Our marine station hand-lowers sampling sheets and loggers from docks and small boats, and today each goes down on its own line.
We want one hand-lowered frame that carries a flat sampling sheet together with a depth and temperature logger in its own watertight housing.

1. Ten a year, built by our own instrument workshop. They are general machinists; there is no money for moulds or dies, and nobody there welds aluminium.
2. Aim for 600 US dollars each in materials, bought parts and outside work.
3. Log depth and temperature down to 10 m in salt water, from -2 to 40 °C, sealed to IP68. The housing must pass 1.5 bar from outside.
4. Run four weeks unattended on its own 6 V supply.
5. Hold a mesh or membrane with at least 75 x 340 mm open to the water on both sides. Changing it with hand tools must leave the logger mounted.
6. Hang from our 4 mm braided lines. The hauling points must bear 115 N, about five times the weight in air.
7. Weigh no more than 2.6 kg in air, and sink without ballast.
8. Give a gloved hand an opening of at least 100 x 30 mm.
9. Fit a boat locker of 320 x 170 x 650 mm, line removed.
10. Take a 100 N knock against a piling at the top of the housing, from the front, back or side, without a permanent bend.
11. Open on deck with bare hands for cells and memory card, with the housing still on the frame and its aim kept.
12. Let the depth sensor's port be aimed at least 45° to either side of straight ahead, and locked there.
13. Let either sensor be replaced without scrapping the housing.
14. Come apart for service after repeated four-week soaks.

# The design

**What the needs come to**

1. Ten metres of sea water is 1025 × 9.81 × 10 = 1.0 bar, so the 1.5 bar test governs the hull. That is mild. The harder loads are the 100 N knock, corrosion, and opening the housing on deck without losing its aim.

**Where the logger goes**

2. The housing stands beside the plate, its axis 57 mm outside the plate's edge. In front of the opening, its 60 mm body would cover about half of the sheet. Stacked above the plate, the two would be 516 + 290 = 806 mm high, and the locker allows 650. Side by side they measure 278 x 148 x 578 mm.

3. The head lies just above the plate: its underside is at 517.6 mm and the plate ends at 516. It can therefore swing over the plate when it is aimed.

**Holding the sheet**

4. The frame is a 4 mm plate of 5052 aluminium, 172 x 516 mm, with a window of 88 x 386. A second frame, 3 mm thick, pinches the sheet from behind with eleven M6 bolts. Loose strips would leave breaks at the corners. Stainless plates of the same thickness would add about 0.32 litre × 5.3 kg per litre = 1.7 kg and break the mass limit.

5. The bracket screws clamp to the main plate alone. Slots 15 mm wide in the rear frame pass over their 13 mm washers, so the rear frame comes off while the housing stays mounted.

6. A 120 x 34 mm hand slot sits above the window. The line can go through a 14 mm hole at the top or be hitched round the right rail. At the rail it passes through the window, so a sheet needs its upper corner cut away there. Edges that hand and line touch are rounded 1.5 mm, or 1 mm where the rear frame faces the sheet.

**A hull from plumbing**

7. The hull is 1½ inch PVC pressure fittings, cemented, with a few turned pieces between them. A hull machined from metal would take far more of the cost aim, and a moulded one needs tooling. The neck has the thinnest pipe wall, 3.7 mm: 0.15 × 48.3 / (2 × 3.7) = 1 MPa. The bottom cap's flat end, 5 mm thick, bends at about 1.24 × 0.15 × (24.2 / 5)² = 4.4 MPa. Both are small for PVC.

8. The top is a tee. An elbow would hold the depth sensor, but the tee's rear arm also stores the depth sensor's slack wire, needed to unplug the logger.

**Opening without losing the aim**

9. The hull parts at a bought union. A screwed cap would turn against its seal. The union's nut turns while neither half does, and no wire crosses the joint. An O-ring 3.5 mm thick lies in a groove 2.7 deep, squeezed 23%, and outside pressure pushes the halves together.

10. The upper half stays clamped to its bracket. The lower half carries its own saddle, which slides on a T-shaped guide. The guide stops it turning with the nut and lets it come straight down. The thread needs 3.5 turns of 3 mm. After 100 mm the lower half is clear of the logger, which hangs in the upper half on a snap-in carrier. The union's thread passes the guide's steel plate by 1.3 mm.

11. The nut is 34 mm high in a 37 mm gap between the brackets, and its rim overlaps their legs. With the union shut, the housing can't drop out even when both bands are slack. A toe under the lower saddle then rests on the bottom cap's rim and keeps that saddle on its guide.

**The knock on the head**

12. The tee's axis is 202 mm above the lower bracket, and the brackets are 70 mm apart. The upper one takes 100 × 202 / 70 = 289 N. At its outer screw the lever is 68 mm and the net section 24.5 x 6 mm, which gives 134 MPa. 6061-T6 yields at about 240. A 4 mm wall would reach 301 MPa. A sideways knock has a lever of only 26 mm. Printed nylon could not carry the 134, and welded lugs are ruled out by the workshop's skills. The brackets are sawn from 50 x 40 x 6 angle.

13. Worm-drive bands hold the housing in printed PA12 saddles lined with rubber. Slackening them gives any angle between the stops, where a pinned mount would give steps. The same knock pulls each upper M4 stud with 289 × 43 / 13 / 2 = 0.48 kN, against 1.25 kN of preload; how much of that outlasts creep in the PA12 must be worked out.

**Keeping steel off aluminium**

14. Every M6 bolt stands in shoulder washers of G10 laminate. At 5 N m the preload is about 4.2 kN, on 56 mm² of laminate: 74 MPa. G10 bears about 400 flatwise. The M4 studs are kept off the brackets by plastic on one side and a shoulder washer on the other.

**Sensors, supply and wires**

15. The depth sensor is potted in a screw-in holder behind a vented guard. The temperature probe sits under a frame bolt, in open water, and its lead enters through a screw-in potted well. Both seal on O-rings squeezed 20%, and both unscrew once their plugs are free.

16. Two 3 V lithium cells in series supply 6 V. Two alkaline cells would give only 3 V, below the 3.9 V that the regulator needs. At an estimated average under 1 mA, 1.5 Ah lasts 1,500 hours, or 62 days.

**Making ten a year**

- Plates: laser-cut outside, edges rounded, anodised and powder-coated.
- Brackets: sawn, drilled, tumbled and anodised.
- Stud plates: laser-cut from 316 stainless, then drilled in a jig.
- Saddles, guide and carrier: printed in PA12, so that T-slots, curved band slots and snap fingers need no tooling.
- Main pipe, neck, sensor cap, holder, guard and cable well: turned from PVC, then milled or drilled where needed.
- Liners and foam pad: cut from sheet.
- Bought: union, tee, two end caps, bands, sensors, cells, seals and fasteners. The circuit boards come from a board house.

**Assembly**

1. Cement neck and bottom cap to the union body. Seat the O-ring, and clamp on the lined sliding saddle.
2. Pot the depth sensor in its holder and the probe's lead in its well.
3. Fit board, cells and desiccant to the carrier.
4. Put the nut on the union's tailpiece; cement on main pipe, tee and end caps. Screw in both sensor fittings, plug in their wires through the carrier's stem, and snap the carrier home.
5. Bolt the brackets to the plate, then add the rear frame. Fit guide and upper saddle with their studs, and glue in the upper liner.
6. Band the upper half into its saddle, slide up the lower half and close the union.
7. Bolt on the probe and its lead tie, and tie the line.

For service, undo the nut and draw the lower half down. To change a sensor, also pull out the carrier and unplug the wire.

**Check against the brief**

- Volume and workshop: met; no moulds, dies or welding.
- Cost: not costed; price the parts list against the 600 dollars before release. Stock PVC fittings, sawn angle and printed saddles serve it.
- 10 m, 1.5 bar, IP68, -2 to 40 °C: to be tested. Hull stress is low, but the union's inner sizes vary by make, so measure the one bought before turning the pipes.
- Four weeks: to be tested; 62 days by estimate.
- Sheet: the opening is met at 88 x 386 mm. The probe's 1.6 mm lead hangs in front of it. Changing the sheet leaves the housing mounted. It means eleven bolts, and untying the line if it is at the rail. Two of the bolts also free the probe and its lead tie; if the probe must stay on, which is still to be asked, it needs its own bolt. Neighbouring bolts are up to 210 mm apart, so the grip on a thin membrane is to be tested.
- 115 N: met at the top hole, where the bar above the hand slot bends at about 8 MPa (115 × 120 / 4 over 457 mm³). The rail hitch is to be proof-loaded.
- Mass: estimated at 2.3 kg, to be weighed. It displaces about 1.6 litres and sinks with more than 0.5 kg. Hitched at the rail it hangs an estimated 23° off upright in water; the top hole nearly cures that, but the rail balances better in air. At 23° the line from the rail leans on the housing, so use the top hole in water.
- Hand opening: met, 120 x 34 mm.
- Locker: met, 278 x 148 x 578 mm, and at most 310 x 154 x 580 however the head is aimed.
- 100 N knock: to be tested. The brackets hold by calculation; the twist of the plate's right rail depends on how the frame is held, and needs a sum for the worst hold.
- Opening by hand: access to the cells is met, as they end at 363 mm and the nut starts at 364. The card's socket isn't in the model yet; it must go at the board's foot, below the nut. The aim is kept only if the upper band outgrips the nut's drag, to be calculated for 10 N m. Nut effort after a soak is to be tested.
- Aim: the stops allow 59° to the left and well over 45° to the right. The upper band's grip, still to be calculated, locks it. The slack of the probe's lead at both ends is to be tested.
- Sensor replacement: met; both fittings unscrew, and their plugs, 7.3 and 10.7 mm across corners, pass tapped holes of 8.9 and 18.4 mm.
- Repeated soaks: to be tested.

design.py (build123d, millimetres) builds the pieces and their assembly, and ends with product, the parts list, where each made piece names the folder of its shop programs. Its other words: bodies: what moves as one, the first standing still; joins: how the copies of a body hold; joints: a tree, each at 0 in the pose drawn; after: joints that move first; holds_by: the pair that keeps a setting, or hand, or load; lifts_off: kept on by its weight, or free to be pulled out; flexible: thin and springy; stops: copies that meet at the end of a range; loops: pins that close a linkage; couples: gears, screws, belts and cables; cables: drawn only; order: each copy with the way it comes from, and how far; show: about six seconds of the product at work; stands: false if it is held, hung or bolted down; mounted: what a wall, door or bench holds; comes_out: pulls right out; along: threaded on before the wire is fixed; in_place: wound, tied or threaded where it sits; carries: the load of its use; yearly: how many are made in a year; spec: the ratings, loads, sizes and flows of such a product; turn: leaves its place by turning. Part 1 of 2:

FILE: design.py
import math

from build123d import *


# Frame: x = 0 is its middle, y = 0 its front face, z = 0 its foot
FRAME_W, FRAME_H = 172, 516
PLATE_T, RETAINER_T = 4, 3  # the retaining frame pinches a mesh or membrane behind the window
RETAINER_H = 452
TOP_CUT, FOOT_CUT, CORNER_R = 22, 35, 3
EDGE_R, PINCH_R = 1.5, 1  # easy on hand, cord, membrane and coat
WINDOW_W, WINDOW_H, WINDOW_R, RAIL = 88, 386, 4, 42
WINDOW_Z, WINDOW_TOP = RAIL + WINDOW_H / 2, RAIL + WINDOW_H
GRIP_W, GRIP_H, GRIP_Z = 120, 34, FRAME_H - 45
ROPE_HOLE, ROPE_HOLE_Z = 14, FRAME_H - 14
BOLT_HOLE = 8.5  # for the sleeves of the washers, which keep the stainless M6 bolts off the aluminium
NUT_WINDOW = 15  # the retaining frame comes off past the nuts of the brackets
BOLT_X, BOLT_PITCH, BOLT_TOP_Z, BOLT_FOOT_Z = 65, 32.5, 442, 21
PROBE_BOLT, TIE_BOLT = (-BOLT_PITCH, BOLT_TOP_Z), (0, BOLT_TOP_Z)
HEX_BOLTS = [(BOLT_PITCH, BOLT_TOP_Z), (-BOLT_X, WINDOW_TOP), (-BOLT_X, WINDOW_Z), (BOLT_X, WINDOW_Z), (-BOLT_PITCH, BOLT_FOOT_Z), (BOLT_PITCH, BOLT_FOOT_Z)]
CAP_SCREWS = [(-BOLT_X, RAIL - 2), (0, BOLT_FOOT_Z), (BOLT_X, RAIL - 2)]
PATCH_W, PATCH_H, PATCH_T, PATCH_X, PATCH_ZS = 25, 18, 0.3, -63, (313, 180, 121)

# Pipe sizes, ASTM D1785 schedule 40; cement sockets are 0.1 wider than their spigots
PIPE_D = 60.3  # 2 inch
NECK_D = 48.3  # 1-1/2 inch
NECK_SOLD_BORE, NECK_BORE = 39.7, 40.9  # the least bore that the standard allows; it is bored out to pass over the carrier
CEMENT_GAP, LEAD_IN, BREAK = 0.1, 1, 0.4
SOCKET_D, SOCKET_L, SOCKET_ROOM = NECK_D + CEMENT_GAP, 28, 0.5  # ASTM D2466, 1-1/2 inch; the tapered sockets are drawn parallel

# Housing, from the bottom up
AXIS_X, AXIS_Y, HEAD_TURN = 143, -26, 7
CAP_Z, CAP_D, CAP_H, CAP_R = 288, 58, 33, 3
CAP_FLOOR = CAP_H - SOCKET_L
BODY_Z, SEAL_Z = 333, 386
BODY_H, NECK_Z = SEAL_Z - BODY_Z, CAP_Z + CAP_FLOOR
NECK_L = BODY_Z + SOCKET_L - NECK_Z
SCALLOPS, SCALLOP_D, SCALLOP_DEEP, BODY_RIM, TAIL_RIM = 16, 10, 1, 5, 2.5
UNION_BORE, UNION_THREAD, UNION_PITCH, COLLAR_H, THREAD_CHAMFER = 41, 74, 3, 11.5, 2
PILOT_D, PILOT_H, PILOT_PLAY, PILOT_SEAT = 46, 3, 0.2, 3.5
RING_BORE, RING_CORD, GROOVE_W, GROOVE_DEEP = 52, 3.5, 4.7, 2.7  # ISO 3601 face seal, squeezed 23%
NUT_Z, NUT_D, NUT_H, NUT_R = 364, 98, 34, 3
FLUTES, FLUTE_W, FLUTE_DEEP, FLUTE_ARC = 10, 10, 1.5, 24  # the flutes leave ten ribs
NUT_HOLE, NUT_CLEAR, NUT_SKIRT = 61, 75, 11.5
FLANGE_D, FLANGE_H = 69, 6
NUT_THREAD_END = SEAL_Z - NUT_Z
NUT_SHOULDER = NUT_THREAD_END + FLANGE_H
SEAM_Z = 425
TAIL_H = SEAM_Z - SEAL_Z
TEE_Z, TEE_WAIST, TEE_HUB = 548, 59.5, 22
TEE_ARM, TEE_SOCKET, TEE_BORE, BRANCH_BORE = 60.3, 34.9, 42, 40  # ASTM D2467, 1-1/2 inch; its tapered sockets are drawn parallel
TEE_SPIGOT_L = 30
PIP_D, PIP_H, PIP_Z = 5, 2, 514  # the moulded pip on the side of the tee's branch
PIPE_Z = SEAM_Z - SOCKET_L
PIPE_L = TEE_Z - TEE_ARM + TEE_SPIGOT_L - PIPE_Z
PIPE_BORE, THROAT_D, THROAT_L, THROAT_ANGLE = 40, 36, 17, 55  # the carrier snaps in behind the throat
THROAT_SLOPE = math.tan(math.radians(THROAT_ANGLE))
SENSOR_HEAD, REAR_HEAD, END_R = 15, 6, 1.5
SENSOR_CAP_L, REAR_CAP_L = TEE_SPIGOT_L + SENSOR_HEAD, TEE_SPIGOT_L + REAR_HEAD
END_HOLLOW, REAR_HOLLOW_L = 40, 29
TAPE_T, BAND_TAPE_W, BAND_TAPE_Z, END_TAPE_W = 0.2, 45, 465, 25

# Pressure port: the sensor's holder screws into the cap, and the guard screws in after it and locks it
PORT_PITCH, THREAD_DEPTH = 1.5, 0.54  # ISO 68: an inside thread is 0.54 pitches deep
GUARD_THREAD, GUARD_THREAD_L, GUARD_L = 27, 6, 9
GUARD_NOSE, GUARD_HOLLOW, GUARD_RELIEF = 24, 18, 27.4
GUARD_CORE = GUARD_THREAD - 2 * THREAD_DEPTH * PORT_PITCH
VENT_D, VENT_PITCH, VENT_COLUMN = 2.5, 4.5, 4  # the vents let the water through the guard to the sensor
VENTS = [(0, (k - 1.5) * VENT_PITCH) for k in range(4)] + [(side * VENT_COLUMN, k * VENT_PITCH) for side in (-1, 1) for k in (-1, 0, 1)]
PORT_HEAD_D, PORT_HEAD_H, PORT_THREAD, PORT_THREAD_L = 24, 5, 20, 7
PORT_RING, PORT_NECK, PORT_GLAND, PORT_GLAND_L = (18, 2), 18, 21.2, 3  # O-ring squeezed 20%
PORT_SHANK, PORT_SEAT = PORT_GLAND_L + PORT_THREAD_L, SENSOR_CAP_L - GUARD_L - PORT_HEAD_H
SENSOR_HOLLOW_L = PORT_SEAT - PORT_SHANK
PIN_HOLE, PIN_HOLE_DEEP, PIN_HOLE_X = 2, 2.5, 9.5  # for a pin spanner
PORT_WALL, CHAMBER_D, CHAMBER_H, POT_D = 1.8, 12, 1, 14.4  # 10.6 mm of epoxy lie behind the board
PORT_LEDGE = PORT_HEAD_H - PORT_WALL - CHAMBER_H
PCB_T, SENSOR_PCB_D, SENSOR_PCB_FLATS = 1.6, 14, 8.6
SENSOR_W, SENSOR_BASE, SENSOR_CAN, SENSOR_H = 3.3, 0.8, 3, 2.75  # MS5837
SENSOR_RING, SENSOR_WAIST, WAIST_Z, WAIST_L = (1.8, 0.8), 1.9, 1.2, 1.1  # MS5837
SENSOR_BORE, SENSOR_LEAD_IN = 3.2, 0.2  # the sensor's O-ring is squeezed 19%
SENSOR_PAD_X, SENSOR_PAD_Y, CAPACITOR_Y, CAPACITOR_SIZE, CORE_D = 4.3, 1.3, -2.9, (1.8, 1, 0.9), 1

# Cable well: a potted penetrator that screws into the front of the pipe
WELL_Z, WELL_TURN, WELL_W, WELL_H, WELL_L, WELL_R = 432.5, 2, 8, 10, 12, 1.5
WELL_SEAT_D, WELL_SEAT_DEEP, WELL_FLANGE_D, WELL_FLANGE_H = 13, 2, 12.8, 1.2
WELL_RING, WELL_NECK, WELL_GLAND, WELL_GLAND_L = (8.5, 1.5), 8.6, 11, 2.3  # O-ring squeezed 20%
WELL_THREAD, WELL_PITCH, WELL_THREAD_L, WELL_TAIL_D, WELL_SHANK = 10, 1, 7, 8, 15
WELL_BORE, WELL_BORE_L, WELL_MOUTH, WELL_OUT, JACKET_END = 5, 25, 4.5, 7.5, -2.5
WELL_SEAT_R, LEAD_BEND = PIPE_D / 2 - WELL_SEAT_DEEP, WELL_H / 2  # the lead bends at three times its diameter
BOOT_D, BOOT_H, BOOT_X = 5.5, 7.5, -0.7
BOOT_STEM_D, BOOT_STEM_L = 3.6, 2

# Brackets, saddles and band clamps
BRACKET_ZS, BRACKET_H = (346, 416), 33
FOOT_L, LEG_L, BRACKET_T = 50, 40, 6  # stock angle; 134 MPa at the outer screw under a push of 100 N on the tee, square to the frame
BRACKET_X, BRACKET_SCREW_XS = 50, (60, 75)
SPARE_HOLE, SPARE_HOLE_X, SPARE_HOLE_ZS = 3, 81, (-9.5, 9.5)
LEG_X = BRACKET_X + FOOT_L
STAND_OFF = AXIS_X - LEG_X
SADDLE_W, LINER_T, LINER_ARC = 20, 1.5, 34
SADDLE_R = PIPE_D / 2 + LINER_T
SADDLE_BACK_W, SADDLE_BACK, SADDLE_TAPER = 26, 37, 32
SADDLE_STUD_D, SADDLE_STUD_L, SADDLE_HOLE, SADDLE_STUD_ZS = 4, 20, 4.5, (-10.5, 10.5)  # ISO 273 for M4
LEG_HOLE, SADDLE_FLOOR = 6.5, 2.7
STUD_PLATE_W, STUD_PLATE_T = 16, 2  # it spreads the pull of its two studs over the plastic: 6.4 MPa on the saddle, 8.6 on the guide
GUIDE_T = SADDLE_FLOOR + STUD_PLATE_T
GUIDE_NECK, GUIDE_PLAY, GUIDE_LEAD_IN, SLIDER_MOUTH = 10, 0.3, 2, 0.8  # the union's thread passes the lower stud plate by 1.3
TOE_PLAY, TOE_DROP, TOE_LIFT = 0.4, 0.5, 1  # the sliding saddle's toe lies in the neck: its room to the pipe, the cap's rim and the hub
TOE_FROM, TOE_ARC, TOE_ROOT_D = 90, 110, 70  # it reaches behind the neck, and so stays over the rim wherever the housing lies in a slack band
SLOT_X, SLOT_R, SLOT_W, SLOT_H = 35.5, 14, 1.5, 13.5  # the band runs round a curved web in the saddle
BAND_W, BAND_T, BAND_SLOTS, BAND_SLOT_STEP = 12.7, 0.6, 20, 5.5  # SAE J1508 type F
WORM_L, WORM_W, WORM_H, WORM_D, WORM_HEAD, WORM_HEAD_L = 16, 13.5, 11, 7.5, 8, 5
WORM_R, WORM_TURNS = PIPE_D / 2 + BAND_T + WORM_H - WORM_W / 2 + 1, (0, 35)
RETAINER_BOLTS = [PROBE_BOLT, TIE_BOLT, *HEX_BOLTS, *CAP_SCREWS]
BRACKET_SCREWS = [(x, z) for z in BRACKET_ZS for x in BRACKET_SCREW_XS]

# Logger: it hangs in the upper half, cells in front and board behind, and is bare below the nut when the lower half is off. Heights from the carrier's foot
PAD_D, PAD_T, PAD_FITTED = 17, 6, 4  # squeezed by a third
CARRIER_Z = NECK_Z + PAD_FITTED
CARRIER_D, CARRIER_L, DISC_T = 39.8, PIPE_Z - CARRIER_Z, 2
SPINE_Y, SPINE_T, CHEEK_GAP, CHEEK_W, CHEEK_Y = 3.2, 2.5, 33, 12, 2
STEM_D, STEM_BORE, FINGER_W, FINGER_SLIT, FINGER_ROOT = 35.6, 31.6, 12, 1, 1
BARB, BARB_LAND, BARB_RAMP = 0.6, 0.5, 2.5  # 13 N to push in and 37 N to pull out, at 0.7% strain
BOSS_D, BOSS_H, PILOT_HOLE = 5.5, 3, 1.7
PCB_W, PCB_FOOT, PCB_TOP, PCB_R, PCB_Z, PCB_HOLE = 32, -48, 30, 2, 60, 2.4
PCB_Y, PCB_HOLES = SPINE_Y + SPINE_T + BOSS_H, [(x, y) for x in (-12.5, 12.5) for y in (-30.5, 21.5)]
SOCKETS = {"Battery": (3, -8, PCB_FOOT), "Probe": (2, -5.5, PCB_TOP), "Sensor": (4, 3.6, PCB_TOP)}  # JST PH: ways, place across the board, edge
PH_PITCH, PH_WALLS, PH_L, PH_H, PH_PINS_BACK, PLUG_IN, PLUG_OUT, PLUG_TIGHT = 2, 3.9, 7.6, 4.8, 6.25, 4.8, 2, 0.04
LEAD_WINDOW, CELL_LEAD_D, LEADS_Z = (11, 7), 1.2, DISC_T + 3
HOLDER_L, HOLDER_W, HOLDER_H, HOLDER_FLOOR, HOLDER_WALL, HOLDER_Z = 58, 32, 15, 3, 1.5, 39
HOLDER_HOLES, CELL_PITCH, BAY_D, BAY_MOUTH, BAY_L = [(0, -10), (0, 10)], 15, 14.6, 13.9, HOLDER_L - 2 * HOLDER_WALL
CELL_D, CELL_L, CELL_NUB_D, CELL_NUB_H = 14.3, 50.3, 5.1, 1.2  # IEC CR14505, AA size
STUD_D, STUD_H, STUD_SHANK, STUD_RIM_D, STUD_RIM_H = 6, 0.9, 2.5, 4, 0.4
CELL_SPRING_WIRE = 0.5
CELL_SPRING_L = BAY_L - STUD_H - CELL_L + 0.5  # drawn into the cell that it presses on
HOLDER_SINK_D, HOLDER_SEAT = 4.8, 2
SACHET_W, SACHET_L, SACHET_T, SACHET_Z = 30, 24, 5, 82

# Fasteners, probe and cord
# Every head and nut bears on a steel washer, and that on a shoulder washer of G10 laminate (400 MPa flatwise), which keeps it off the aluminium.
# Torques count above the nut's running torque, and are checked after a day, when the coats have settled.
# M6: 5 N m, 4.2 kN, 74 MPa on the laminate; a push of 100 N on the tee pulls the outer bracket screw with 0.93 kN.
# M6 through the lead tie: 1.4 N m, 1.2 kN, 14 MPa on its nylon eye.
# M4: 1 N m, 1.25 kN, 16 MPa on the laminate; the same push pulls each upper stud with 0.48 kN.
BOLT_D, BOLT_L, HEX_AF, HEX_HEAD_H = 6, 25, 10, 4
WASHERS, WASHER_T = {4: (12, 6, 5.5, 4.2), 6: (13, 8, 2.8, 6.2)}, 1.6  # shoulder washers: flange, sleeve, its length, hole
STEEL_WASHERS = {4: (12, 1, 4.3), 6: (12, 1.6, 6.4)}  # ISO 7093 and ISO 7089: diameter, thickness, hole
STEEL_WASHER_T, SADDLE_STEEL_WASHER_T = STEEL_WASHERS[BOLT_D][1], STEEL_WASHERS[SADDLE_STUD_D][1]
BUTTON_D, BUTTON_H, BUTTON_KEY = 10.5, 3.3, 4  # ISO 7380
LOCK_NUTS = {4: (7, 3.2, 1.8), 6: (10, 5.2, 1.8)}  # ISO 10511: across flats, hexagon, collar
EYE_D, EYE_HOLE, LUG_T, TIE_T, PROBE_D, PROBE_FROM, PROBE_TO = 12, 6.4, 0.8, 1.6, 4.5, 8.5, 20
LEAD_D, LEAD_Y, TIE_HEAD, TIE_TIP = 1.6, -4, (-7.5, -8.5), (12, -33)
CORD_D, KNOT_D, KNOT_COILS, KNOT_PITCH, KNOT_X, KNOT_Y = 4, 17, 6, 4.5, 85.5, -16.5
KNOT_Z = BRACKET_ZS[1] - KNOT_COILS * KNOT_PITCH / 2  # its middle is level with the upper bracket's
KNOT_TOP = KNOT_Z + KNOT_COILS * KNOT_PITCH
CORD_LEAN = 8.5
CORD_L, HAND_L, HAUL, DEPTH = 300, 40, 200, 10000

ON_FLOOR = (Align.CENTER, Align.CENTER, Align.MIN)
HANGING = (Align.CENTER, Align.CENTER, Align.MAX)


def half_section(*corners):
    """The sketch of a turned piece, from corners given as (diameter, z)."""
    with BuildSketch(Plane.XZ) as section:
        Polygon(*[(d / 2, z) for d, z in corners], align=None)
    return section.sketch


def rims(piece, *places):
    """The circular edges of a piece at each (diameter, z)."""
    circles = piece.edges().filter_by(GeomType.CIRCLE)
    return [e for e in circles if any(abs(2 * e.radius - d) < 0.001 and abs(e.arc_center.Z - z) < 0.001 for d, z in places)]


def frame_outline(height, top_cut):
    half = FRAME_W / 2
    right = [(half - FOOT_CUT, 0), (half, FOOT_CUT), *([(half, height - top_cut), (half - top_cut, height)] if top_cut else [(half, height)])]
    with BuildSketch() as outline:
        Polygon(*right, *[(-x, y) for x, y in reversed(right)], align=None)
        fillet(outline.vertices(), CORNER_R)
        with Locations((0, WINDOW_Z)):
            RectangleRounded(WINDOW_W, WINDOW_H, WINDOW_R, mode=Mode.SUBTRACT)
    return outline.sketch


def make_frame_plate():
    with BuildPart() as plate:
        with BuildSketch():
            add(frame_outline(FRAME_H, TOP_CUT))
            with Locations((0, GRIP_Z)):
                SlotOverall(GRIP_W, GRIP_H, mode=Mode.SUBTRACT)
            with Locations((0, ROPE_HOLE_Z)):
                Circle(ROPE_HOLE / 2, mode=Mode.SUBTRACT)
        extrude(amount=PLATE_T)
        fillet(plate.edges().filter_by(Plane.XY), EDGE_R)
        with Locations(*RETAINER_BOLTS, *BRACKET_SCREWS):
            Hole(BOLT_HOLE / 2)
    return plate.part


def make_retaining_frame():
    with BuildPart() as retainer:
        extrude(frame_outline(RETAINER_H, 0), amount=RETAINER_T, dir=(0, 0, 1))
        fillet(retainer.edges().filter_by(Plane.XY).group_by(Axis.Z)[0], EDGE_R)  # the open face, round which the cord runs
        fillet(retainer.edges().filter_by(Plane.XY).group_by(Axis.Z)[-1], PINCH_R)  # the face that pinches the membrane
        with Locations(*RETAINER_BOLTS):
            Hole(BOLT_HOLE / 2)
        inner, outer = BRACKET_SCREW_XS
        with BuildSketch(), Locations(*[((inner + outer) / 2, z) for z in BRACKET_ZS]):
            SlotCenterToCenter(outer - inner, NUT_WINDOW)
        extrude(amount=RETAINER_T, mode=Mode.SUBTRACT)
    return retainer.part


def make_bracket():
    """Its heel lies along y, its foot along x on z = 0, and its leg stands up."""
    with BuildPart() as bracket:
        with BuildSketch(Plane.XZ):
            Rectangle(FOOT_L, BRACKET_T, align=Align.MIN)
            Rectangle(BRACKET_T, LEG_L, align=Align.MIN)
        extrude(amount=BRACKET_H / 2, both=True)
        with Locations(*[(LEG_X - x, 0) for x in BRACKET_SCREW_XS]):
            Hole(BOLT_HOLE / 2)
        with Locations(*[(LEG_X - SPARE_HOLE_X, z) for z in SPARE_HOLE_ZS]):
            Hole(SPARE_HOLE / 2)
        with Locations(*[Plane.YZ * Pos(z, -AXIS_Y) for z in SADDLE_STUD_ZS]):
            Hole(LEG_HOLE / 2)
    return bracket.part


def saddle_block(play):
    """About the pipe's axis: the seat, the slot for the band, and a back that stands off the bracket's leg by play."""
    side = [(0, SADDLE_W / 2), (-SADDLE_TAPER, SADDLE_W / 2), (-SADDLE_BACK, SADDLE_BACK_W / 2), (play - STAND_OFF, SADDLE_BACK_W / 2)]
    with BuildPart() as block:
        with BuildSketch():
            Polygon(*side, *[(x, -y) for x, y in reversed(side)], align=None)
            Circle(SADDLE_R, mode=Mode.SUBTRACT)
        extrude(amount=BRACKET_H / 2, both=True)
        with BuildSketch(), Locations((SLOT_R - SLOT_X, 0)):
            Circle(SLOT_R + SLOT_W)
            Circle(SLOT_R, mode=Mode.SUBTRACT)
        extrude(amount=SLOT_H / 2, both=True, mode=Mode.SUBTRACT)
    return block.part


def make_saddle():
    """It carries the housing, open or shut. Its stud plate slides in from below and clamps it to the upper bracket; the slot's end hangs on the upper stud."""
    slot_end = SADDLE_STUD_ZS[1] - (SADDLE_HOLE - SADDLE_STUD_D) / 2
    with BuildPart() as saddle:
        add(saddle_block(0))
        with BuildSketch(), Locations((SADDLE_FLOOR - STAND_OFF, 0)):
            Rectangle(STUD_PLATE_T + GUIDE_PLAY, STUD_PLATE_W + 2 * GUIDE_PLAY, align=(Align.MIN, Align.CENTER))
        extrude(amount=BRACKET_H / 2, both=True, mode=Mode.SUBTRACT)
        with BuildSketch(Plane.YZ.offset(-STAND_OFF)):
            SlotCenterPoint((0, -BRACKET_H / 2), (0, slot_end), SADDLE_HOLE)
        extrude(amount=SADDLE_FLOOR, mode=Mode.SUBTRACT)
    return saddle.part


def guide_strip(width, thickness, hole):
    """As long as the bracket is high, along x, with its corners cut to lead the saddle in."""
    with BuildPart() as strip:
        Box(BRACKET_H, width, thickness, align=ON_FLOOR)
        chamfer(strip.edges().filter_by(Axis.Z), GUIDE_LEAD_IN)
        with Locations(*[(z, 0) for z in SADDLE_STUD_ZS]):
            Hole(hole / 2)
    return strip.part


def make_stud_plate():
    """Two flush studs are clinched into it from z = 0, so that no key is needed behind the housing."""
    return guide_strip(STUD_PLATE_W, STUD_PLATE_T, SADDLE_STUD_D)


def make_saddle_guide():
    """Clamped between the lower bracket and its stud plate: the neck of the T on which the saddle slides."""
    return guide_strip(GUIDE_NECK, SADDLE_FLOOR, SADDLE_HOLE)


def saddle_toe():
    """About the pipe's axis: a curved shoe in the neck between hub and cap, and its root under the saddle."""
    sole, top = CAP_Z + CAP_H + TOE_DROP - BRACKET_ZS[0], BODY_Z - TOE_LIFT - BRACKET_ZS[0]
    bore = NECK_D + 2 * TOE_PLAY
    with BuildPart() as toe:
        revolve(half_section((bore, sole), (CAP_D, sole), (CAP_D, top), (bore, top)).rotate(Axis.Z, TOE_FROM), Axis.Z, TOE_ARC)
        revolve(half_section((CAP_D, sole), (TOE_ROOT_D, -BRACKET_H / 2), (CAP_D, -BRACKET_H / 2)).rotate(Axis.Z, 180 - LINER_ARC / 2), Axis.Z, LINER_ARC)
    return toe.part


def make_sliding_saddle():
    """It stays clamped to the lower half, keeps it from turning with the nut, and slides down off the guide with it. When its band is slack, its toe stands on the cap's rim."""
    with BuildPart() as saddle:
        add(saddle_block(GUIDE_PLAY))
        with BuildSketch():
            with Locations((-STAND_OFF, 0)):
                Rectangle(GUIDE_T, GUIDE_NECK + 2 * GUIDE_PLAY, align=(Align.MIN, Align.CENTER))
            with Locations((SADDLE_FLOOR - GUIDE_PLAY - STAND_OFF, 0)):
                Rectangle(STUD_PLATE_T + 2 * GUIDE_PLAY, STUD_PLATE_W + 2 * GUIDE_PLAY, align=(Align.MIN, Align.CENTER))
        extrude(amount=BRACKET_H / 2, both=True, mode=Mode.SUBTRACT)
        chamfer(saddle.edges(Select.LAST).group_by(Axis.Z)[-1].filter_by(lambda e: abs(e.center().Y) < STUD_PLATE_W / 2 + 2 * GUIDE_PLAY and GUIDE_PLAY + BREAK - STAND_OFF < e.center().X < -SADDLE_BACK), SLIDER_MOUTH)
        add(saddle_toe())
    return saddle.part


def make_saddle_liner():
    with BuildPart() as liner:
        section = half_section((PIPE_D, -BRACKET_H / 2), (2 * SADDLE_R, -BRACKET_H / 2), (2 * SADDLE_R, BRACKET_H / 2), (PIPE_D, BRACKET_H / 2))
        revolve(section, Axis.Z, LINER_ARC)
    return liner.part


def make_neck_pipe():
    with BuildPart() as neck:
        Cylinder(NECK_D / 2, NECK_L, align=ON_FLOOR)
        Hole(NECK_BORE / 2)
        chamfer(rims(neck, (NECK_D, 0), (NECK_D, NECK_L)), LEAD_IN)
        chamfer(rims(neck, (NECK_BORE, 0), (NECK_BORE, NECK_L)), BREAK)
    return neck.part


def main_pipe_turned():
    """z = 0 is the end of the spigot for the union; the other spigot takes the tee."""
    upper, step = PIPE_L - TEE_SPIGOT_L, (PIPE_BORE - THROAT_D) / 2 / THROAT_SLOPE
    with BuildPart() as pipe:
        revolve(half_section((THROAT_D, 0), (NECK_D, 0), (NECK_D, SOCKET_L), (PIPE_D, SOCKET_L), (PIPE_D, upper), (NECK_D, upper), (NECK_D, PIPE_L),
                             (PIPE_BORE, PIPE_L), (PIPE_BORE, THROAT_L + step), (THROAT_D, THROAT_L)), Axis.Z)
        chamfer(rims(pipe, (NECK_D, 0), (NECK_D, PIPE_L), (PIPE_BORE, PIPE_L), (THROAT_D, 0)), LEAD_IN)
        chamfer(rims(pipe, (PIPE_D, upper)), BREAK)
    return pipe.part


def make_main_pipe():
    with BuildPart() as pipe:
        add(main_pipe_turned())
        with Locations(Plane.XZ.offset(PIPE_D / 2) * Pos(0, WELL_Z - PIPE_Z)):
            CounterBoreHole(WELL_THREAD / 2, WELL_SEAT_D / 2, WELL_SEAT_DEEP, depth=PIPE_D / 4)
            with Locations((0, 0, -WELL_SEAT_DEEP)):
                CounterSinkHole(WELL_GLAND / 2, WELL_GLAND / 2 + BREAK, WELL_GLAND_L, 90)
    return pipe.part


def end_cap(length, hollow):
    """A plug for the tee: z = 0 is the end of its spigot."""
    with BuildPart() as cap:
        revolve(half_section((END_HOLLOW, 0), (NECK_D, 0), (NECK_D, TEE_SPIGOT_L), (PIPE_D, TEE_SPIGOT_L), (PIPE_D, length), (0, length), (0, hollow), (END_HOLLOW, hollow)), Axis.Z)
        fillet(rims(cap, (PIPE_D, length)), END_R)
        chamfer(rims(cap, (NECK_D, 0)), LEAD_IN)
        chamfer(rims(cap, (END_HOLLOW, 0), (PIPE_D, TEE_SPIGOT_L)), BREAK)
    return cap.part


def make_sensor_cap():
    with BuildPart() as cap:
        add(end_cap(SENSOR_CAP_L, SENSOR_HOLLOW_L))
        with Locations((0, 0, SENSOR_CAP_L)):
            Hole(PORT_THREAD / 2)
            Hole(GUARD_CORE / 2, GUARD_L + PORT_HEAD_H)
            Hole(GUARD_THREAD / 2, GUARD_THREAD_L)
        with Locations((0, 0, SENSOR_CAP_L - GUARD_THREAD_L)):
            Cylinder(GUARD_RELIEF / 2, GUARD_L - GUARD_THREAD_L, align=HANGING, mode=Mode.SUBTRACT)
        with Locations((0, 0, PORT_SEAT)):
            Cylinder(PORT_GLAND / 2, PORT_GLAND_L, align=HANGING, mode=Mode.SUBTRACT)
        chamfer(rims(cap, (PORT_GLAND, PORT_SEAT)), BREAK)
    return cap.part


def drilled(d, depth):
    """A hole down from z = 0, with the drill's point."""
    with BuildPart() as hole:
        revolve(half_section((0, 0), (d, 0), (d, -depth), (0, -depth - d / 2 / math.tan(math.radians(59)))), Axis.Z)
    return hole.part


def sensor_holder_turned():
    """z = 0 is the underside of its head. The sensor goes in from the dry side, and its gel lies open in the head's face."""
    wall_z = PORT_HEAD_H - PORT_WALL
    with BuildPart() as holder:
        revolve(half_section((POT_D, -PORT_SHANK), (PORT_THREAD, -PORT_SHANK), (PORT_THREAD, -PORT_GLAND_L), (PORT_NECK, -PORT_GLAND_L), (PORT_NECK, 0), (PORT_HEAD_D, 0),
                             (PORT_HEAD_D, PORT_HEAD_H), (SENSOR_BORE, PORT_HEAD_H), (SENSOR_BORE, wall_z), (CHAMBER_D, wall_z), (CHAMBER_D, PORT_LEDGE), (POT_D, PORT_LEDGE)), Axis.Z)
        chamfer(rims(holder, (PORT_THREAD, -PORT_SHANK)), LEAD_IN)
        chamfer(rims(holder, (POT_D, -PORT_SHANK), (PORT_HEAD_D, PORT_HEAD_H)), BREAK)
        chamfer(rims(holder, (SENSOR_BORE, wall_z)), SENSOR_LEAD_IN)
    return holder.part


def make_sensor_holder():
    with BuildPart() as holder:
        add(sensor_holder_turned())
        with Locations(*[(side * PIN_HOLE_X, 0, PORT_HEAD_H) for side in (-1, 1)]):
            add(drilled(PIN_HOLE, PIN_HOLE_DEEP), mode=Mode.SUBTRACT)
    return holder.part


def guard_plug_turned():
    """z = 0 is its nose, a ring that seats on the sensor's holder."""
    thread_z = GUARD_L - GUARD_THREAD_L
    with BuildPart() as plug:
        revolve(half_section((0, thread_z), (GUARD_HOLLOW, thread_z), (GUARD_HOLLOW, 0), (GUARD_NOSE, 0), (GUARD_NOSE, thread_z), (GUARD_THREAD, thread_z), (GUARD_THREAD, GUARD_L), (0, GUARD_L)), Axis.Z)
        chamfer(rims(plug, (GUARD_THREAD, thread_z)), LEAD_IN)
        chamfer(rims(plug, (GUARD_NOSE, 0), (GUARD_THREAD, GUARD_L)), BREAK)
    return plug.part


def make_guard_plug():
    with BuildPart() as plug:
        add(guard_plug_turned())
        with Locations(*VENTS):  # a pin spanner takes two of them
            Hole(VENT_D / 2)
    return plug.part


def well_hollow():
    """The potting bore, and the mouth that meets it."""
    with BuildPart() as hollow:
        with Locations((0, 0, -WELL_SHANK)):
            Cylinder(WELL_BORE / 2, WELL_BORE_L, align=ON_FLOOR)
        with Locations(Plane((0, WELL_H / 2, WELL_OUT), z_dir=(0, 1, 0))):
            add(drilled(WELL_MOUTH, WELL_H / 2))
    return hollow.part


def cable_well_turned():
    thread_z = -WELL_GLAND_L - WELL_THREAD_L
    with BuildPart() as well:
        revolve(half_section((0, -WELL_SHANK), (WELL_TAIL_D, -WELL_SHANK), (WELL_TAIL_D, thread_z - LEAD_IN), (WELL_THREAD, thread_z), (WELL_THREAD, -WELL_GLAND_L),
                             (WELL_NECK, -WELL_GLAND_L), (WELL_NECK, 0), (WELL_FLANGE_D, 0), (WELL_FLANGE_D, WELL_FLANGE_H), (0, WELL_FLANGE_H)), Axis.Z)
        chamfer(rims(well, (WELL_TAIL_D, -WELL_SHANK)), BREAK)
    return well.part


def make_cable_well():
    """z = 0 is its seat in the pipe; its mouth opens toward +y. An 8 mm spanner takes the head, which is cut after a trial fit, so that the mouth looks up when it is tight."""
    with BuildPart() as well:
        add(cable_well_turned())
        with BuildSketch():
            RectangleRounded(WELL_W, WELL_H, WELL_R)
        extrude(amount=WELL_L)
        add(well_hollow(), mode=Mode.SUBTRACT)
    return well.part


def carrier_stem():
    """z = 0 is the top of the flange. Two fingers are slit from the stem, each with a barb that sits on the slope behind the pipe's throat."""
    barb_z, land_z = THROAT_L - (THROAT_D - STEM_D) / 2 / THROAT_SLOPE, THROAT_L + BARB / THROAT_SLOPE
    tip, top = THROAT_D + 2 * BARB, land_z + BARB_LAND + BARB_RAMP
    with BuildPart() as stem:
        revolve(half_section((STEM_BORE, barb_z), (STEM_D, barb_z), (tip, land_z), (tip, land_z + BARB_LAND), (STEM_D - 2 * LEAD_IN, top), (STEM_BORE, top)), Axis.Z)
        Box(CARRIER_D, FINGER_W, top, align=ON_FLOOR, mode=Mode.INTERSECT)
        revolve(half_section((STEM_BORE, 0), (STEM_D, 0), (STEM_D, top - LEAD_IN), (STEM_D - 2 * LEAD_IN, top), (STEM_BORE, top)), Axis.Z)
        with Locations(*[(0, side * (FINGER_W + FINGER_SLIT) / 2, FINGER_ROOT) for side in (-1, 1)]):
            Box(CARRIER_D, FINGER_SLIT, top, align=ON_FLOOR, mode=Mode.SUBTRACT)
    return stem.part


def make_carrier():
    """A spine between two cheeks, from the foot up to a flange. The sensors' leads come down through the hollow stem, which snaps into the pipe."""
    battery_x = -SOCKETS["Battery"][1]
    with BuildPart() as carrier:
        Cylinder(CARRIER_D / 2, CARRIER_L, align=ON_FLOOR)
        chamfer(rims(carrier, (CARRIER_D, 0)), LEAD_IN)
        with BuildSketch(Plane.XY.offset(DISC_T)):
            Circle(CARRIER_D)
            with Locations((0, SPINE_Y + SPINE_T / 2)):
                Rectangle(2 * CARRIER_D, SPINE_T, mode=Mode.SUBTRACT)
            with Locations(*[(side * (CHEEK_GAP + CARRIER_D) / 2, CHEEK_Y) for side in (-1, 1)]):
                Rectangle(CARRIER_D, CHEEK_W, mode=Mode.SUBTRACT)
        extrude(amount=CARRIER_L - 2 * DISC_T, mode=Mode.SUBTRACT)
        with Locations((0, 0, CARRIER_L)):
            Cylinder(STEM_BORE / 2, DISC_T, align=HANGING, mode=Mode.SUBTRACT)
            add(carrier_stem())
        width, height = LEAD_WINDOW
        with Locations((battery_x, SPINE_Y, DISC_T)):  # way for the battery leads
            Box(width, SPINE_T, height, align=(Align.CENTER, Align.MIN, Align.MIN), mode=Mode.SUBTRACT)
        with Locations((0, PCB_Y)):  # room for fingers at the battery plug and the card
            Box(2 * battery_x + width, CARRIER_D, DISC_T, align=(Align.CENTER, Align.MIN, Align.MIN), mode=Mode.SUBTRACT)
        back = Plane((0, SPINE_Y + SPINE_T, 0), x_dir=(-1, 0, 0), z_dir=(0, 1, 0))
        with Locations(*[back * Pos(x, PCB_Z + y) for x, y in PCB_HOLES], *[back * Pos(x, HOLDER_Z + y, -LEAD_IN) for x, y in HOLDER_HOLES]):
            Cylinder(BOSS_D / 2, BOSS_H, align=ON_FLOOR)
            Cylinder(PILOT_HOLE / 2, 2 * (BOSS_H + SPINE_T), mode=Mode.SUBTRACT)
    return carrier.part


def make_foam_pad():
    with BuildPart() as pad:
        Cylinder(PAD_D / 2, PAD_T, align=ON_FLOOR)
    return pad.part


def make_logger_board():
    with BuildPart() as board:
        with BuildSketch(), Locations((0, (PCB_FOOT + PCB_TOP) / 2)):
            RectangleRounded(PCB_W, PCB_TOP - PCB_FOOT, PCB_R)
        extrude(amount=PCB_T)
        with Locations(*PCB_HOLES):
            Hole(PCB_HOLE / 2)
    return board.part


def make_sensor_board():
    with BuildPart() as board:
        with BuildSketch():
            Circle(SENSOR_PCB_D / 2)
            Rectangle(2 * SENSOR_PCB_D, SENSOR_PCB_FLATS, mode=Mode.INTERSECT)  # the epoxy is injected past one flat, and the air leaves past the other
        extrude(amount=PCB_T)
    return board.part


# Bought parts
def make_bottom_cap():
    with BuildPart() as cap:
        revolve(half_section((0, 0), (CAP_D, 0), (CAP_D, CAP_H), (SOCKET_D, CAP_H), (SOCKET_D, CAP_FLOOR), (0, CAP_FLOOR)), Axis.Z)
        fillet(rims(cap, (CAP_D, 0)), CAP_R)
        chamfer(rims(cap, (SOCKET_D, CAP_H)), LEAD_IN)
        chamfer(rims(cap, (CAP_D, CAP_H)), BREAK)
    return cap.part


def scallops(height):
    """The notches round the rim of a union's hub."""
    with BuildPart() as notches:
        with PolarLocations((PIPE_D + SCALLOP_D) / 2 - SCALLOP_DEEP, SCALLOPS):
            Cylinder(SCALLOP_D / 2, height, align=ON_FLOOR)
    return notches.part


def make_union_body():
    collar_z, seat_z = BODY_H - COLLAR_H, BODY_H - PILOT_SEAT
    with BuildPart() as body:
        revolve(half_section((SOCKET_D, 0), (PIPE_D, 0), (PIPE_D, collar_z), (UNION_THREAD, collar_z), (UNION_THREAD, BODY_H), (PILOT_D, BODY_H),
                             (PILOT_D, seat_z), (UNION_BORE, seat_z), (UNION_BORE, SOCKET_L), (SOCKET_D, SOCKET_L)), Axis.Z)
        chamfer(rims(body, (UNION_THREAD, collar_z), (UNION_THREAD, BODY_H)), THREAD_CHAMFER)
        chamfer(rims(body, (SOCKET_D, 0), (UNION_BORE, seat_z)), LEAD_IN)
        chamfer(rims(body, (PIPE_D, 0), (PILOT_D, BODY_H)), BREAK)
        with BuildSketch(Plane.XY.offset(BODY_H)):
            Circle(RING_BORE / 2 + GROOVE_W)
            Circle(RING_BORE / 2, mode=Mode.SUBTRACT)
        extrude(amount=-GROOVE_DEEP, mode=Mode.SUBTRACT)
        add(scallops(BODY_RIM), mode=Mode.SUBTRACT)
    return body.part


def make_union_nut():
    with BuildPart() as nut:
        revolve(half_section((NUT_CLEAR, 0), (NUT_D, 0), (NUT_D, NUT_H), (NUT_HOLE, NUT_H), (NUT_HOLE, NUT_SHOULDER), (NUT_CLEAR, NUT_SHOULDER),
                             (NUT_CLEAR, NUT_THREAD_END), (UNION_THREAD, NUT_THREAD_END), (UNION_THREAD, NUT_SKIRT), (NUT_CLEAR, NUT_SKIRT)), Axis.Z)
        fillet(rims(nut, (NUT_D, 0), (NUT_D, NUT_H)), NUT_R)
        chamfer(rims(nut, (NUT_CLEAR, 0), (NUT_HOLE, NUT_H), (NUT_HOLE, NUT_SHOULDER)), BREAK)
        with BuildSketch():
            with BuildLine(mode=Mode.PRIVATE):
                sweep_arc = CenterArc((0, 0), (NUT_D + FLUTE_W) / 2 - FLUTE_DEEP, (360 / FLUTES - FLUTE_ARC) / 2, FLUTE_ARC)
            with PolarLocations(0, FLUTES):
                SlotArc(sweep_arc, FLUTE_W)
        extrude(amount=NUT_H, mode=Mode.SUBTRACT)
    return nut.part


def make_union_tailpiece():
    """z = 0 is the sealing face."""
    pilot, socket_z = PILOT_D - PILOT_PLAY, TAIL_H - SOCKET_L - SOCKET_ROOM
    with BuildPart() as tail:
        revolve(half_section((UNION_BORE, -PILOT_H), (pilot, -PILOT_H), (pilot, 0), (FLANGE_D, 0), (FLANGE_D, FLANGE_H), (PIPE_D, FLANGE_H), (PIPE_D, TAIL_H),
                             (SOCKET_D, TAIL_H), (SOCKET_D, socket_z), (UNION_BORE, socket_z)), Axis.Z)
        chamfer(rims(tail, (UNION_BORE, -PILOT_H), (pilot, -PILOT_H), (FLANGE_D, 0), (FLANGE_D, FLANGE_H), (PIPE_D, TAIL_H)), BREAK)
        chamfer(rims(tail, (SOCKET_D, TAIL_H)), LEAD_IN)
        with Locations((0, 0, TAIL_H - TAIL_RIM)):
            add(scallops(TAIL_RIM), mode=Mode.SUBTRACT)
    return tail.part


def make_rear_cap():
    return end_cap(REAR_CAP_L, REAR_HOLLOW_L)


def make_tee():
    """The run lies along y, and the branch points down."""
    mouths = [Plane((0, 0, 0), z_dir=way).offset(TEE_ARM) for way in ((0, 1, 0), (0, -1, 0), (0, 0, -1))]
    with BuildPart() as tee:
        Cylinder(PIPE_D / 2, 2 * TEE_ARM, rotation=(90, 0, 0))
        with Locations(mouths[2]):
            Cylinder(TEE_WAIST / 2, TEE_ARM, align=HANGING)
            Cylinder(PIPE_D / 2, TEE_HUB, align=HANGING)
        with Locations(Plane.YZ * Pos(0, PIP_Z - TEE_Z)):
            Cylinder(PIP_D / 2, TEE_WAIST / 2 + PIP_H, align=ON_FLOOR)
        fillet(tee.edges().sort_by(Axis.X)[-1], LEAD_IN)
        with Locations(mouths[2]):
            Cylinder(BRANCH_BORE / 2, TEE_ARM, align=HANGING, mode=Mode.SUBTRACT)
        Cylinder(TEE_BORE / 2, 2 * TEE_ARM, rotation=(90, 0, 0), mode=Mode.SUBTRACT)
        with Locations(*mouths):
            CounterSinkHole(SOCKET_D / 2, SOCKET_D / 2 + LEAD_IN, TEE_SOCKET, 90)
    return tee.part


def make_tape(width):
    with BuildPart() as tape:
        Cylinder(PIPE_D / 2 + TAPE_T, width, align=ON_FLOOR)
        Hole(PIPE_D / 2)
    return tape.part


def make_patch():
    with BuildPart() as patch:
        Box(PATCH_W, PATCH_H, PATCH_T, align=ON_FLOOR)
    return patch.part


def make_o_ring(bore, cord):
    with BuildPart() as ring:
        Torus((bore + cord) / 2, cord / 2)
    return ring.part


def make_clamp_band():
    """Round the pipe and through the saddle."""
    radius = PIPE_D / 2
    leaves = 180 - math.degrees(math.acos((radius - SLOT_R) / (SLOT_X - SLOT_R)))
    with BuildPart() as band:
        with BuildSketch(mode=Mode.PRIVATE) as inside:
            with BuildLine():
                wrap = CenterArc((0, 0), radius, -leaves, 2 * leaves)
                web = CenterArc((SLOT_R - SLOT_X, 0), SLOT_R, leaves, 360 - 2 * leaves)
                Line(wrap @ 1, web @ 0)
                Line(web @ 1, wrap @ 0)
            make_face()
        with BuildSketch():
            add(inside.sketch)
            offset(amount=BAND_T)
            add(inside.sketch, mode=Mode.SUBTRACT)
        extrude(amount=BAND_W / 2, both=True)
        with PolarLocations(radius, BAND_SLOTS, 0, BAND_SLOTS * BAND_SLOT_STEP):  # slots for the worm
            Box(4 * BAND_T, 1.2, 7, mode=Mode.SUBTRACT)
    return band.part


def make_clamp_housing():
    """About the pipe's axis; the worm lies along y."""
    with BuildPart() as housing:
        with BuildSketch(Plane.XZ) as section:
            with Locations((PIPE_D / 2 + BAND_T + WORM_H, 0)):
                Rectangle(WORM_H + 2, WORM_W, align=(Align.MAX, Align.CENTER))
            fillet(section.vertices().group_by(Axis.X)[-1], WORM_D / 2)
            with Locations((WORM_R, 0)):
                Circle(WORM_D / 2 + 0.05, mode=Mode.SUBTRACT)
        extrude(amount=WORM_L / 2, both=True)
        Cylinder(PIPE_D / 2 + BAND_T, WORM_W, mode=Mode.SUBTRACT)
    return housing.part


def make_clamp_screw():
    with BuildPart() as screw:
        Cylinder(WORM_D / 2, WORM_L, align=HANGING)
        with Locations((0, 0, -WORM_L)):
            Cylinder(WORM_D / 2 + 0.5, 1, align=HANGING)
        with BuildSketch():
            RegularPolygon(WORM_HEAD / 2, 6, major_radius=False)
        extrude(amount=WORM_HEAD_L)
        with Locations((0, 0, WORM_HEAD_L)):
            Box(2 * WORM_HEAD, 1.2, 2, align=HANGING, mode=Mode.SUBTRACT)
    return screw.part


def hexagon(across_flats, height):
    """A hexagon with its corners turned off at 30 degrees."""
    corners = across_flats / math.cos(math.radians(30))
    bevel = (corners - across_flats) / 2 * math.tan(math.radians(30))
    with BuildPart() as prism:
        with BuildSketch():
            RegularPolygon(across_flats / 2, 6, major_radius=False)
        extrude(amount=height)
        revolve(half_section((0, 0), (0.98 * across_flats, 0), (1.02 * corners, 1.3 * bevel), (1.02 * corners, height - 1.3 * bevel), (0.98 * across_flats, height), (0, height)), Axis.Z, mode=Mode.INTERSECT)
    return prism.part


def bolt_shank():
    with BuildPart() as shank:
        Cylinder(BOLT_D / 2, BOLT_L, align=HANGING)
        chamfer(rims(shank, (BOLT_D, -BOLT_L)), BOLT_D / 10)
    return shank.part


def make_hex_bolt():
    with BuildPart() as bolt:
        add(hexagon(HEX_AF, HEX_HEAD_H))
        add(bolt_shank())
    return bolt.part


def make_cap_screw():
    with BuildPart() as screw:
        Cylinder(5, 6, align=ON_FLOOR)
        chamfer(rims(screw, (10, 6)), 0.5)
        add(bolt_shank())
        with BuildSketch(Plane.XY.offset(6)):
            RegularPolygon(2.5, 6, major_radius=False)
        extrude(amount=-3.3, mode=Mode.SUBTRACT)
    return screw.part


def make_button_screw():
    rim, crown = (BUTTON_D / 2, 0.15 * BUTTON_H), (0.6 * BUTTON_KEY, BUTTON_H)
    with BuildPart() as screw:
        with BuildSketch(Plane.XZ):
            with BuildLine():
                Polyline(crown, (0, BUTTON_H), (0, 0), (BUTTON_D / 2, 0), rim)
                RadiusArc(rim, crown, -0.55 * BUTTON_D)
            make_face()
        revolve(axis=Axis.Z)
        add(bolt_shank())
        with BuildSketch(Plane.XY.offset(BUTTON_H)):
            RegularPolygon(BUTTON_KEY / 2, 6, major_radius=False)
        extrude(amount=-0.6 * BUTTON_H, mode=Mode.SUBTRACT)
    return screw.part


def make_saddle_stud():
    with BuildPart() as stud:  # its flat head is pressed flush into the plate, and is left undrawn
        Cylinder(SADDLE_STUD_D / 2, SADDLE_STUD_L, align=ON_FLOOR)
        chamfer(rims(stud, (SADDLE_STUD_D, SADDLE_STUD_L)), BREAK)
    return stud.part


def make_lock_nut(d):
    across_flats, hex_h, collar_h = LOCK_NUTS[d]
    with BuildPart() as nut:
        add(hexagon(across_flats, hex_h))
        with Locations((0, 0, hex_h)):
            Cone(0.47 * across_flats, 0.4 * across_flats, collar_h, align=ON_FLOOR)
        Hole(d / 2)
    return nut.part


def make_washer(d):
    flange, sleeve, length, hole = WASHERS[d]
    with BuildPart() as washer:
        Cylinder(flange / 2, WASHER_T, align=ON_FLOOR)
        Cylinder(sleeve / 2, length, align=HANGING)
        Hole(hole / 2)
    return washer.part


def make_steel_washer(d):
    outside, thickness, hole = STEEL_WASHERS[d]
    with BuildPart() as washer:
        Cylinder(outside / 2, thickness, align=ON_FLOOR)
        Hole(hole / 2)
    return washer.part


def make_tapping_screw():
    with BuildPart() as screw:
        revolve(half_section((0, -6.5), (0.4, -6.5), (2.2, -4.74), (2.2, 0), (4.2, 0), (4.2, 1.05), (2.8, 1.8), (0, 1.8)), Axis.Z)
        with PolarLocations(0, 2, 0, 180), Locations((0, 0, 1.8)):
            Box(2, 0.5, 1, align=HANGING, mode=Mode.SUBTRACT)
    return screw.part


def make_probe():
    """A thermistor sealed in the barrel of a ring lug."""
    barrel_z = -LEAD_Y - WASHER_T
    with BuildPart() as probe:
        with BuildSketch():
            Circle(EYE_D / 2)
            Rectangle(PROBE_FROM + 1, PROBE_D - 1, align=(Align.MIN, Align.CENTER))
            Circle(EYE_HOLE / 2, mode=Mode.SUBTRACT)
        extrude(amount=LUG_T)
        with BuildSketch(Plane.YZ.offset(PROBE_FROM)), Locations((0, barrel_z)):
            Circle(PROBE_D / 2)
        extrude(amount=PROBE_TO - PROBE_FROM)
    return probe.part


def make_lead_tie():
    """A cable tie with a screw eye, drawn round the probe's lead, its tail left on."""
    with BuildPart() as tie:
        with BuildSketch():
            Circle(EYE_D / 2)
            SlotCenterPoint(Vector(TIE_HEAD) / 2, TIE_HEAD, 4.5)
            Circle(EYE_HOLE / 2, mode=Mode.SUBTRACT)
        extrude(amount=TIE_T)
        with BuildSketch():
            SlotCenterPoint((Vector(TIE_HEAD) + Vector(TIE_TIP)) / 2, TIE_TIP, 1.8)
        extrude(amount=1)
        with Locations(TIE_HEAD):
            Box(5, 5, 5, align=ON_FLOOR)
        with Locations((*TIE_HEAD, -LEAD_Y - WASHER_T)):
            Cylinder(LEAD_D / 2, 6, rotation=(90, 0, 0), mode=Mode.SUBTRACT)
    return tie.part

def make_lead_potting():
    """Injected from the tail until it rises in the mouth. It grips 11 mm of the lead's jacket, round a bend. In the 12 mm beyond, each core is soldered to an inner wire:
    the joints are staggered by 5 mm, each beside the other's insulation, and bare in the resin, so that water can't creep along. The joints are left undrawn"""
    bend_z = WELL_OUT - LEAD_BEND
    with BuildPart() as potting:
        add(well_hollow())
        with BuildSketch(Plane.XY.offset(bend_z)):
            Circle(LEAD_D / 2)
        revolve(axis=Axis((0, LEAD_BEND, bend_z), (-1, 0, 0)), revolution_arc=90, mode=Mode.SUBTRACT)
        with Locations((0, 0, JACKET_END)):
            Cylinder(LEAD_D / 2, bend_z - JACKET_END, align=ON_FLOOR, mode=Mode.SUBTRACT)
        with Locations(Plane((0, WELL_H / 2, WELL_OUT), z_dir=(0, 1, 0))):
            Cylinder(BOOT_STEM_D / 2, BOOT_STEM_L, align=HANGING, mode=Mode.SUBTRACT)
    return potting.part


def make_lead_boot():
    """The lead rises through its stem, which is cast into the resin, and leaves toward -x."""
    with BuildPart() as boot:
        with Locations((BOOT_X, 0)):
            Cylinder(BOOT_D / 2, BOOT_H, align=ON_FLOOR)
        fillet(rims(boot, (BOOT_D, BOOT_H)), 1)
        Cylinder(BOOT_STEM_D / 2, BOOT_STEM_L, align=HANGING)
        for bend in (Axis((-LEAD_BEND, 0, 0), (0, -1, 0)), Axis((0, LEAD_BEND, 0), (1, 0, 0))):
            with BuildSketch():
                Circle(LEAD_D / 2)
            revolve(axis=bend, revolution_arc=90, mode=Mode.SUBTRACT)
    return boot.part


def make_pressure_sensor():
    with BuildPart() as sensor:
        Box(SENSOR_W, SENSOR_W, SENSOR_BASE, align=ON_FLOOR)
        Cylinder(SENSOR_CAN / 2, WAIST_Z, align=ON_FLOOR)
        Cylinder(SENSOR_WAIST / 2, SENSOR_H, align=ON_FLOOR)
        with Locations((0, 0, SENSOR_H)):
            Cylinder(SENSOR_CAN / 2, SENSOR_H - WAIST_Z - WAIST_L, align=HANGING)
    return sensor.part


def make_sensor_potting():
    """Poured into the holder's open back, with its face down. It holds the board and backs up the sensor's O-ring, which keeps it off the gel."""
    with BuildPart() as potting:
        revolve(half_section((0, -PORT_SHANK), (POT_D, -PORT_SHANK), (POT_D, PORT_LEDGE), (CHAMBER_D, PORT_LEDGE), (CHAMBER_D, PORT_LEDGE + CHAMBER_H), (0, PORT_LEDGE + CHAMBER_H)), Axis.Z)
        with Locations((0, 0, PORT_LEDGE - PCB_T)):
            add(make_sensor_board(), mode=Mode.SUBTRACT)
        with Locations((0, 0, PORT_LEDGE)):
            add(make_pressure_sensor(), mode=Mode.SUBTRACT)
        with Locations((0, CAPACITOR_Y, PORT_LEDGE)):
            Box(*CAPACITOR_SIZE, align=ON_FLOOR, mode=Mode.SUBTRACT)
    return potting.part


def plug_body(ways, over, length):
    """The section of a plug with its key, from the socket's floor toward +y."""
    with BuildPart() as body:
        with BuildSketch(Plane((0, -PLUG_IN, PH_H / 2), x_dir=(1, 0, 0), z_dir=(0, 1, 0))):
            Rectangle(PH_PITCH * (ways - 1) + 2.7 + over, 3.2 + over)
            Rectangle(1.2 + over, PH_H / 2, align=(Align.CENTER, Align.MAX))
        extrude(amount=length)
    return body.part


def make_socket(ways):
    """It lies on z = 0 with its mouth at y = 0."""
    with BuildPart() as socket:
        Box(PH_PITCH * (ways - 1) + PH_WALLS, PH_L, PH_H, align=(Align.CENTER, Align.MAX, Align.MIN))
        add(plug_body(ways, 0, PLUG_IN), mode=Mode.SUBTRACT)
    return socket.part


def make_plug(ways):
    with BuildPart() as plug:
        add(plug_body(ways, PLUG_TIGHT, PLUG_IN + PLUG_OUT))
        with Locations((0, PLUG_OUT, PH_H / 2)):
            Box(PH_PITCH * (ways - 1) + 3.8, 1, 4.4, align=(Align.CENTER, Align.MAX, Align.CENTER))
    return plug.part


def make_cell_holder():
    """The cells lie along y."""
    with BuildPart() as tray:
        with BuildSketch():
            RectangleRounded(HOLDER_W, HOLDER_L, 1)
        extrude(amount=HOLDER_H)
        with Locations(*[(x, 0, HOLDER_FLOOR + BAY_D / 2) for x in (-CELL_PITCH / 2, CELL_PITCH / 2)]):
            Cylinder(BAY_D / 2, BAY_L, rotation=(90, 0, 0), mode=Mode.SUBTRACT)
            Box(BAY_MOUTH, BAY_L, HOLDER_H, align=ON_FLOOR, mode=Mode.SUBTRACT)
        with Locations((0, 0, HOLDER_FLOOR + BAY_D / 2)), GridLocations(CELL_PITCH, BAY_L, 2, 2):  # for the contacts' rivets
            Cylinder(STUD_SHANK / 2, 2 * HOLDER_WALL, rotation=(90, 0, 0), mode=Mode.SUBTRACT)
        with Locations((0, 0, HOLDER_H)):  # room for fingers
            Box(2 * HOLDER_W, HOLDER_L / 2, HOLDER_H, mode=Mode.SUBTRACT)
        with Locations(*[(x, y, HOLDER_H) for x, y in HOLDER_HOLES]):
            CounterBoreHole(PCB_HOLE / 2, HOLDER_SINK_D / 2, HOLDER_H - HOLDER_SEAT)
    return tray.part


def contact_rivet():
    """Through the holder's wall, from its inside at z = 0; a lead is soldered to the rim."""
    with BuildPart() as rivet:
        Cylinder(STUD_SHANK / 2, HOLDER_WALL, align=ON_FLOOR)
        with Locations((0, 0, HOLDER_WALL)):
            Cylinder(STUD_RIM_D / 2, STUD_RIM_H, align=ON_FLOOR)
    return rivet.part


def make_cell_spring():
    """The minus contact."""
    with BuildPart() as spring:  # a conical coil that presses on the cell's flat end, drawn as one with its rivet
        Cone(4, 2.5, CELL_SPRING_L, align=ON_FLOOR)
        with Locations((0, 0, CELL_SPRING_WIRE)):
            Cone(3.3, 2, CELL_SPRING_L - 2 * CELL_SPRING_WIRE, align=ON_FLOOR, mode=Mode.SUBTRACT)
        with Locations((0, 0, CELL_SPRING_L)):
            Cylinder(1.5, CELL_SPRING_WIRE, align=HANGING, mode=Mode.SUBTRACT)
        add(contact_rivet(), rotation=(180, 0, 0))
    return spring.part


def make_cell_stud():
    """The plus contact."""
    with BuildPart() as stud:
        Cylinder(STUD_D / 2, STUD_H, align=HANGING)
        add(contact_rivet())
    return stud.part


def make_cell():
    with BuildPart() as cell:
        Cylinder(CELL_D / 2, CELL_L - CELL_NUB_H, align=ON_FLOOR)
        chamfer(cell.edges().filter_by(GeomType.CIRCLE), BREAK)
        Cylinder(CELL_NUB_D / 2, CELL_L, align=ON_FLOOR)
    return cell.part


def make_desiccant():
    with BuildPart() as sachet:
        Box(SACHET_W, SACHET_L, SACHET_T, align=ON_FLOOR)
        fillet(sachet.edges(), 2)
    return sachet.part


def make_cord_hitch():
    """In the frame's coordinates: a barrel knot, its bight round the rail, and its tail."""
    r, back = CORD_D / 2, PLATE_T + RETAINER_T
    left, right, under, over = WINDOW_W / 2 - r, FRAME_W / 2 + r, WINDOW_TOP - WINDOW_R, BRACKET_ZS[1] + BRACKET_H / 2 + r + 1
    bight = [(KNOT_X, KNOT_Y, KNOT_TOP - 9), (BRACKET_X, -BRACKET_T - r - 1, WINDOW_TOP - 1), (left, -r - 1, under), (left, back + r + 1, under),
             (BRACKET_X + 4, back + r + 1, over - 5), (right + 0.5, back + r + 1, over + 2), (right + 0.5, KNOT_Y + 4, over + 1), (KNOT_X, KNOT_Y + 3, KNOT_TOP - 8)]
    tail = [(left + 4, -BRACKET_T, under + 2), (BRACKET_X + 1, -BRACKET_T - r - 1, BRACKET_ZS[1] - 3), (BRACKET_X + 1.5, -BRACKET_T - r - 1, BRACKET_ZS[1] - BRACKET_H / 2)]
    with BuildPart() as hitch:
        with BuildSketch(Plane.XZ.shift_origin((KNOT_X, 0, KNOT_Z)).offset(-KNOT_Y)):
            for coil in range(KNOT_COILS):
                width = KNOT_D / 2 - 0.55 * (coil - (KNOT_COILS - 1) / 2) ** 2
                with Locations((0, (coil + 0.5) * KNOT_PITCH)):
                    SlotOverall(2 * width, KNOT_PITCH + 0.5)
            split(bisect_by=Plane.YZ)
        revolve(axis=Axis((KNOT_X, KNOT_Y, 0), (0, 0, 1)))
        for points in (bight, tail):
            with BuildLine() as strand:
                FilletPolyline(*points, radius=r + 1)
            with BuildSketch(Plane(strand.wire() @ 0, z_dir=strand.wire() % 0)):
                Circle(r)
            sweep(path=strand.wire())
    return hitch.part


def make_hand_line():
    """The length of the cord that runs through the operator's hands."""
    with BuildPart() as line:
        Cylinder(CORD_D / 2, HAND_L, align=ON_FLOOR)
    return line.part


# Places
def on_front(x, z, proud=0):
    return Location((x, -proud, z), (90, 0, 0))


def on_back(x, z, proud=0):
    return Location((x, PLATE_T + RETAINER_T + proud, z), (-90, 0, 0))


def on_axis(z, turn=0):
    return Location((AXIS_X, AXIS_Y, z), (0, 0, turn))


def on_spine(z):
    return on_axis(CARRIER_Z) * Location((0, SPINE_Y, z), (90, 0, 0))


def point(place, *at):
    return [round(v, 3) for v in (place * Pos(*at)).position]


def way(place, *along):
    return [round(v, 5) for v in (place * Pos(*along)).position - place.position]


HEAD = on_axis(TEE_Z, HEAD_TURN)
FRONT_END, REAR_END = (HEAD * Rot(turn, 0, 0) * Pos(0, 0, TEE_ARM - TEE_SPIGOT_L) for turn in (90, -90))
PORT = FRONT_END * Pos(0, 0, PORT_SEAT)
LEDGE = PORT * Pos(0, 0, PORT_LEDGE)
WELL = on_axis(WELL_Z, WELL_TURN) * Location((0, -WELL_SEAT_R, 0), (90, 0, 0))
BOOT = WELL * Location((0, WELL_H / 2, WELL_OUT), (-90, 0, 0))
BACK_SEATS = [*[on_back(x, z) for x, z in RETAINER_BOLTS], *[on_back(x, z, -RETAINER_T) for x, z in BRACKET_SCREWS]]
HEAD_SEATS = [on_front(*PROBE_BOLT, WASHER_T + LUG_T), on_front(*TIE_BOLT, WASHER_T + TIE_T), *[on_front(x, z, WASHER_T) for x, z in HEX_BOLTS + CAP_SCREWS],
              *[on_front(x, z, BRACKET_T + WASHER_T) for x, z in BRACKET_SCREWS]]
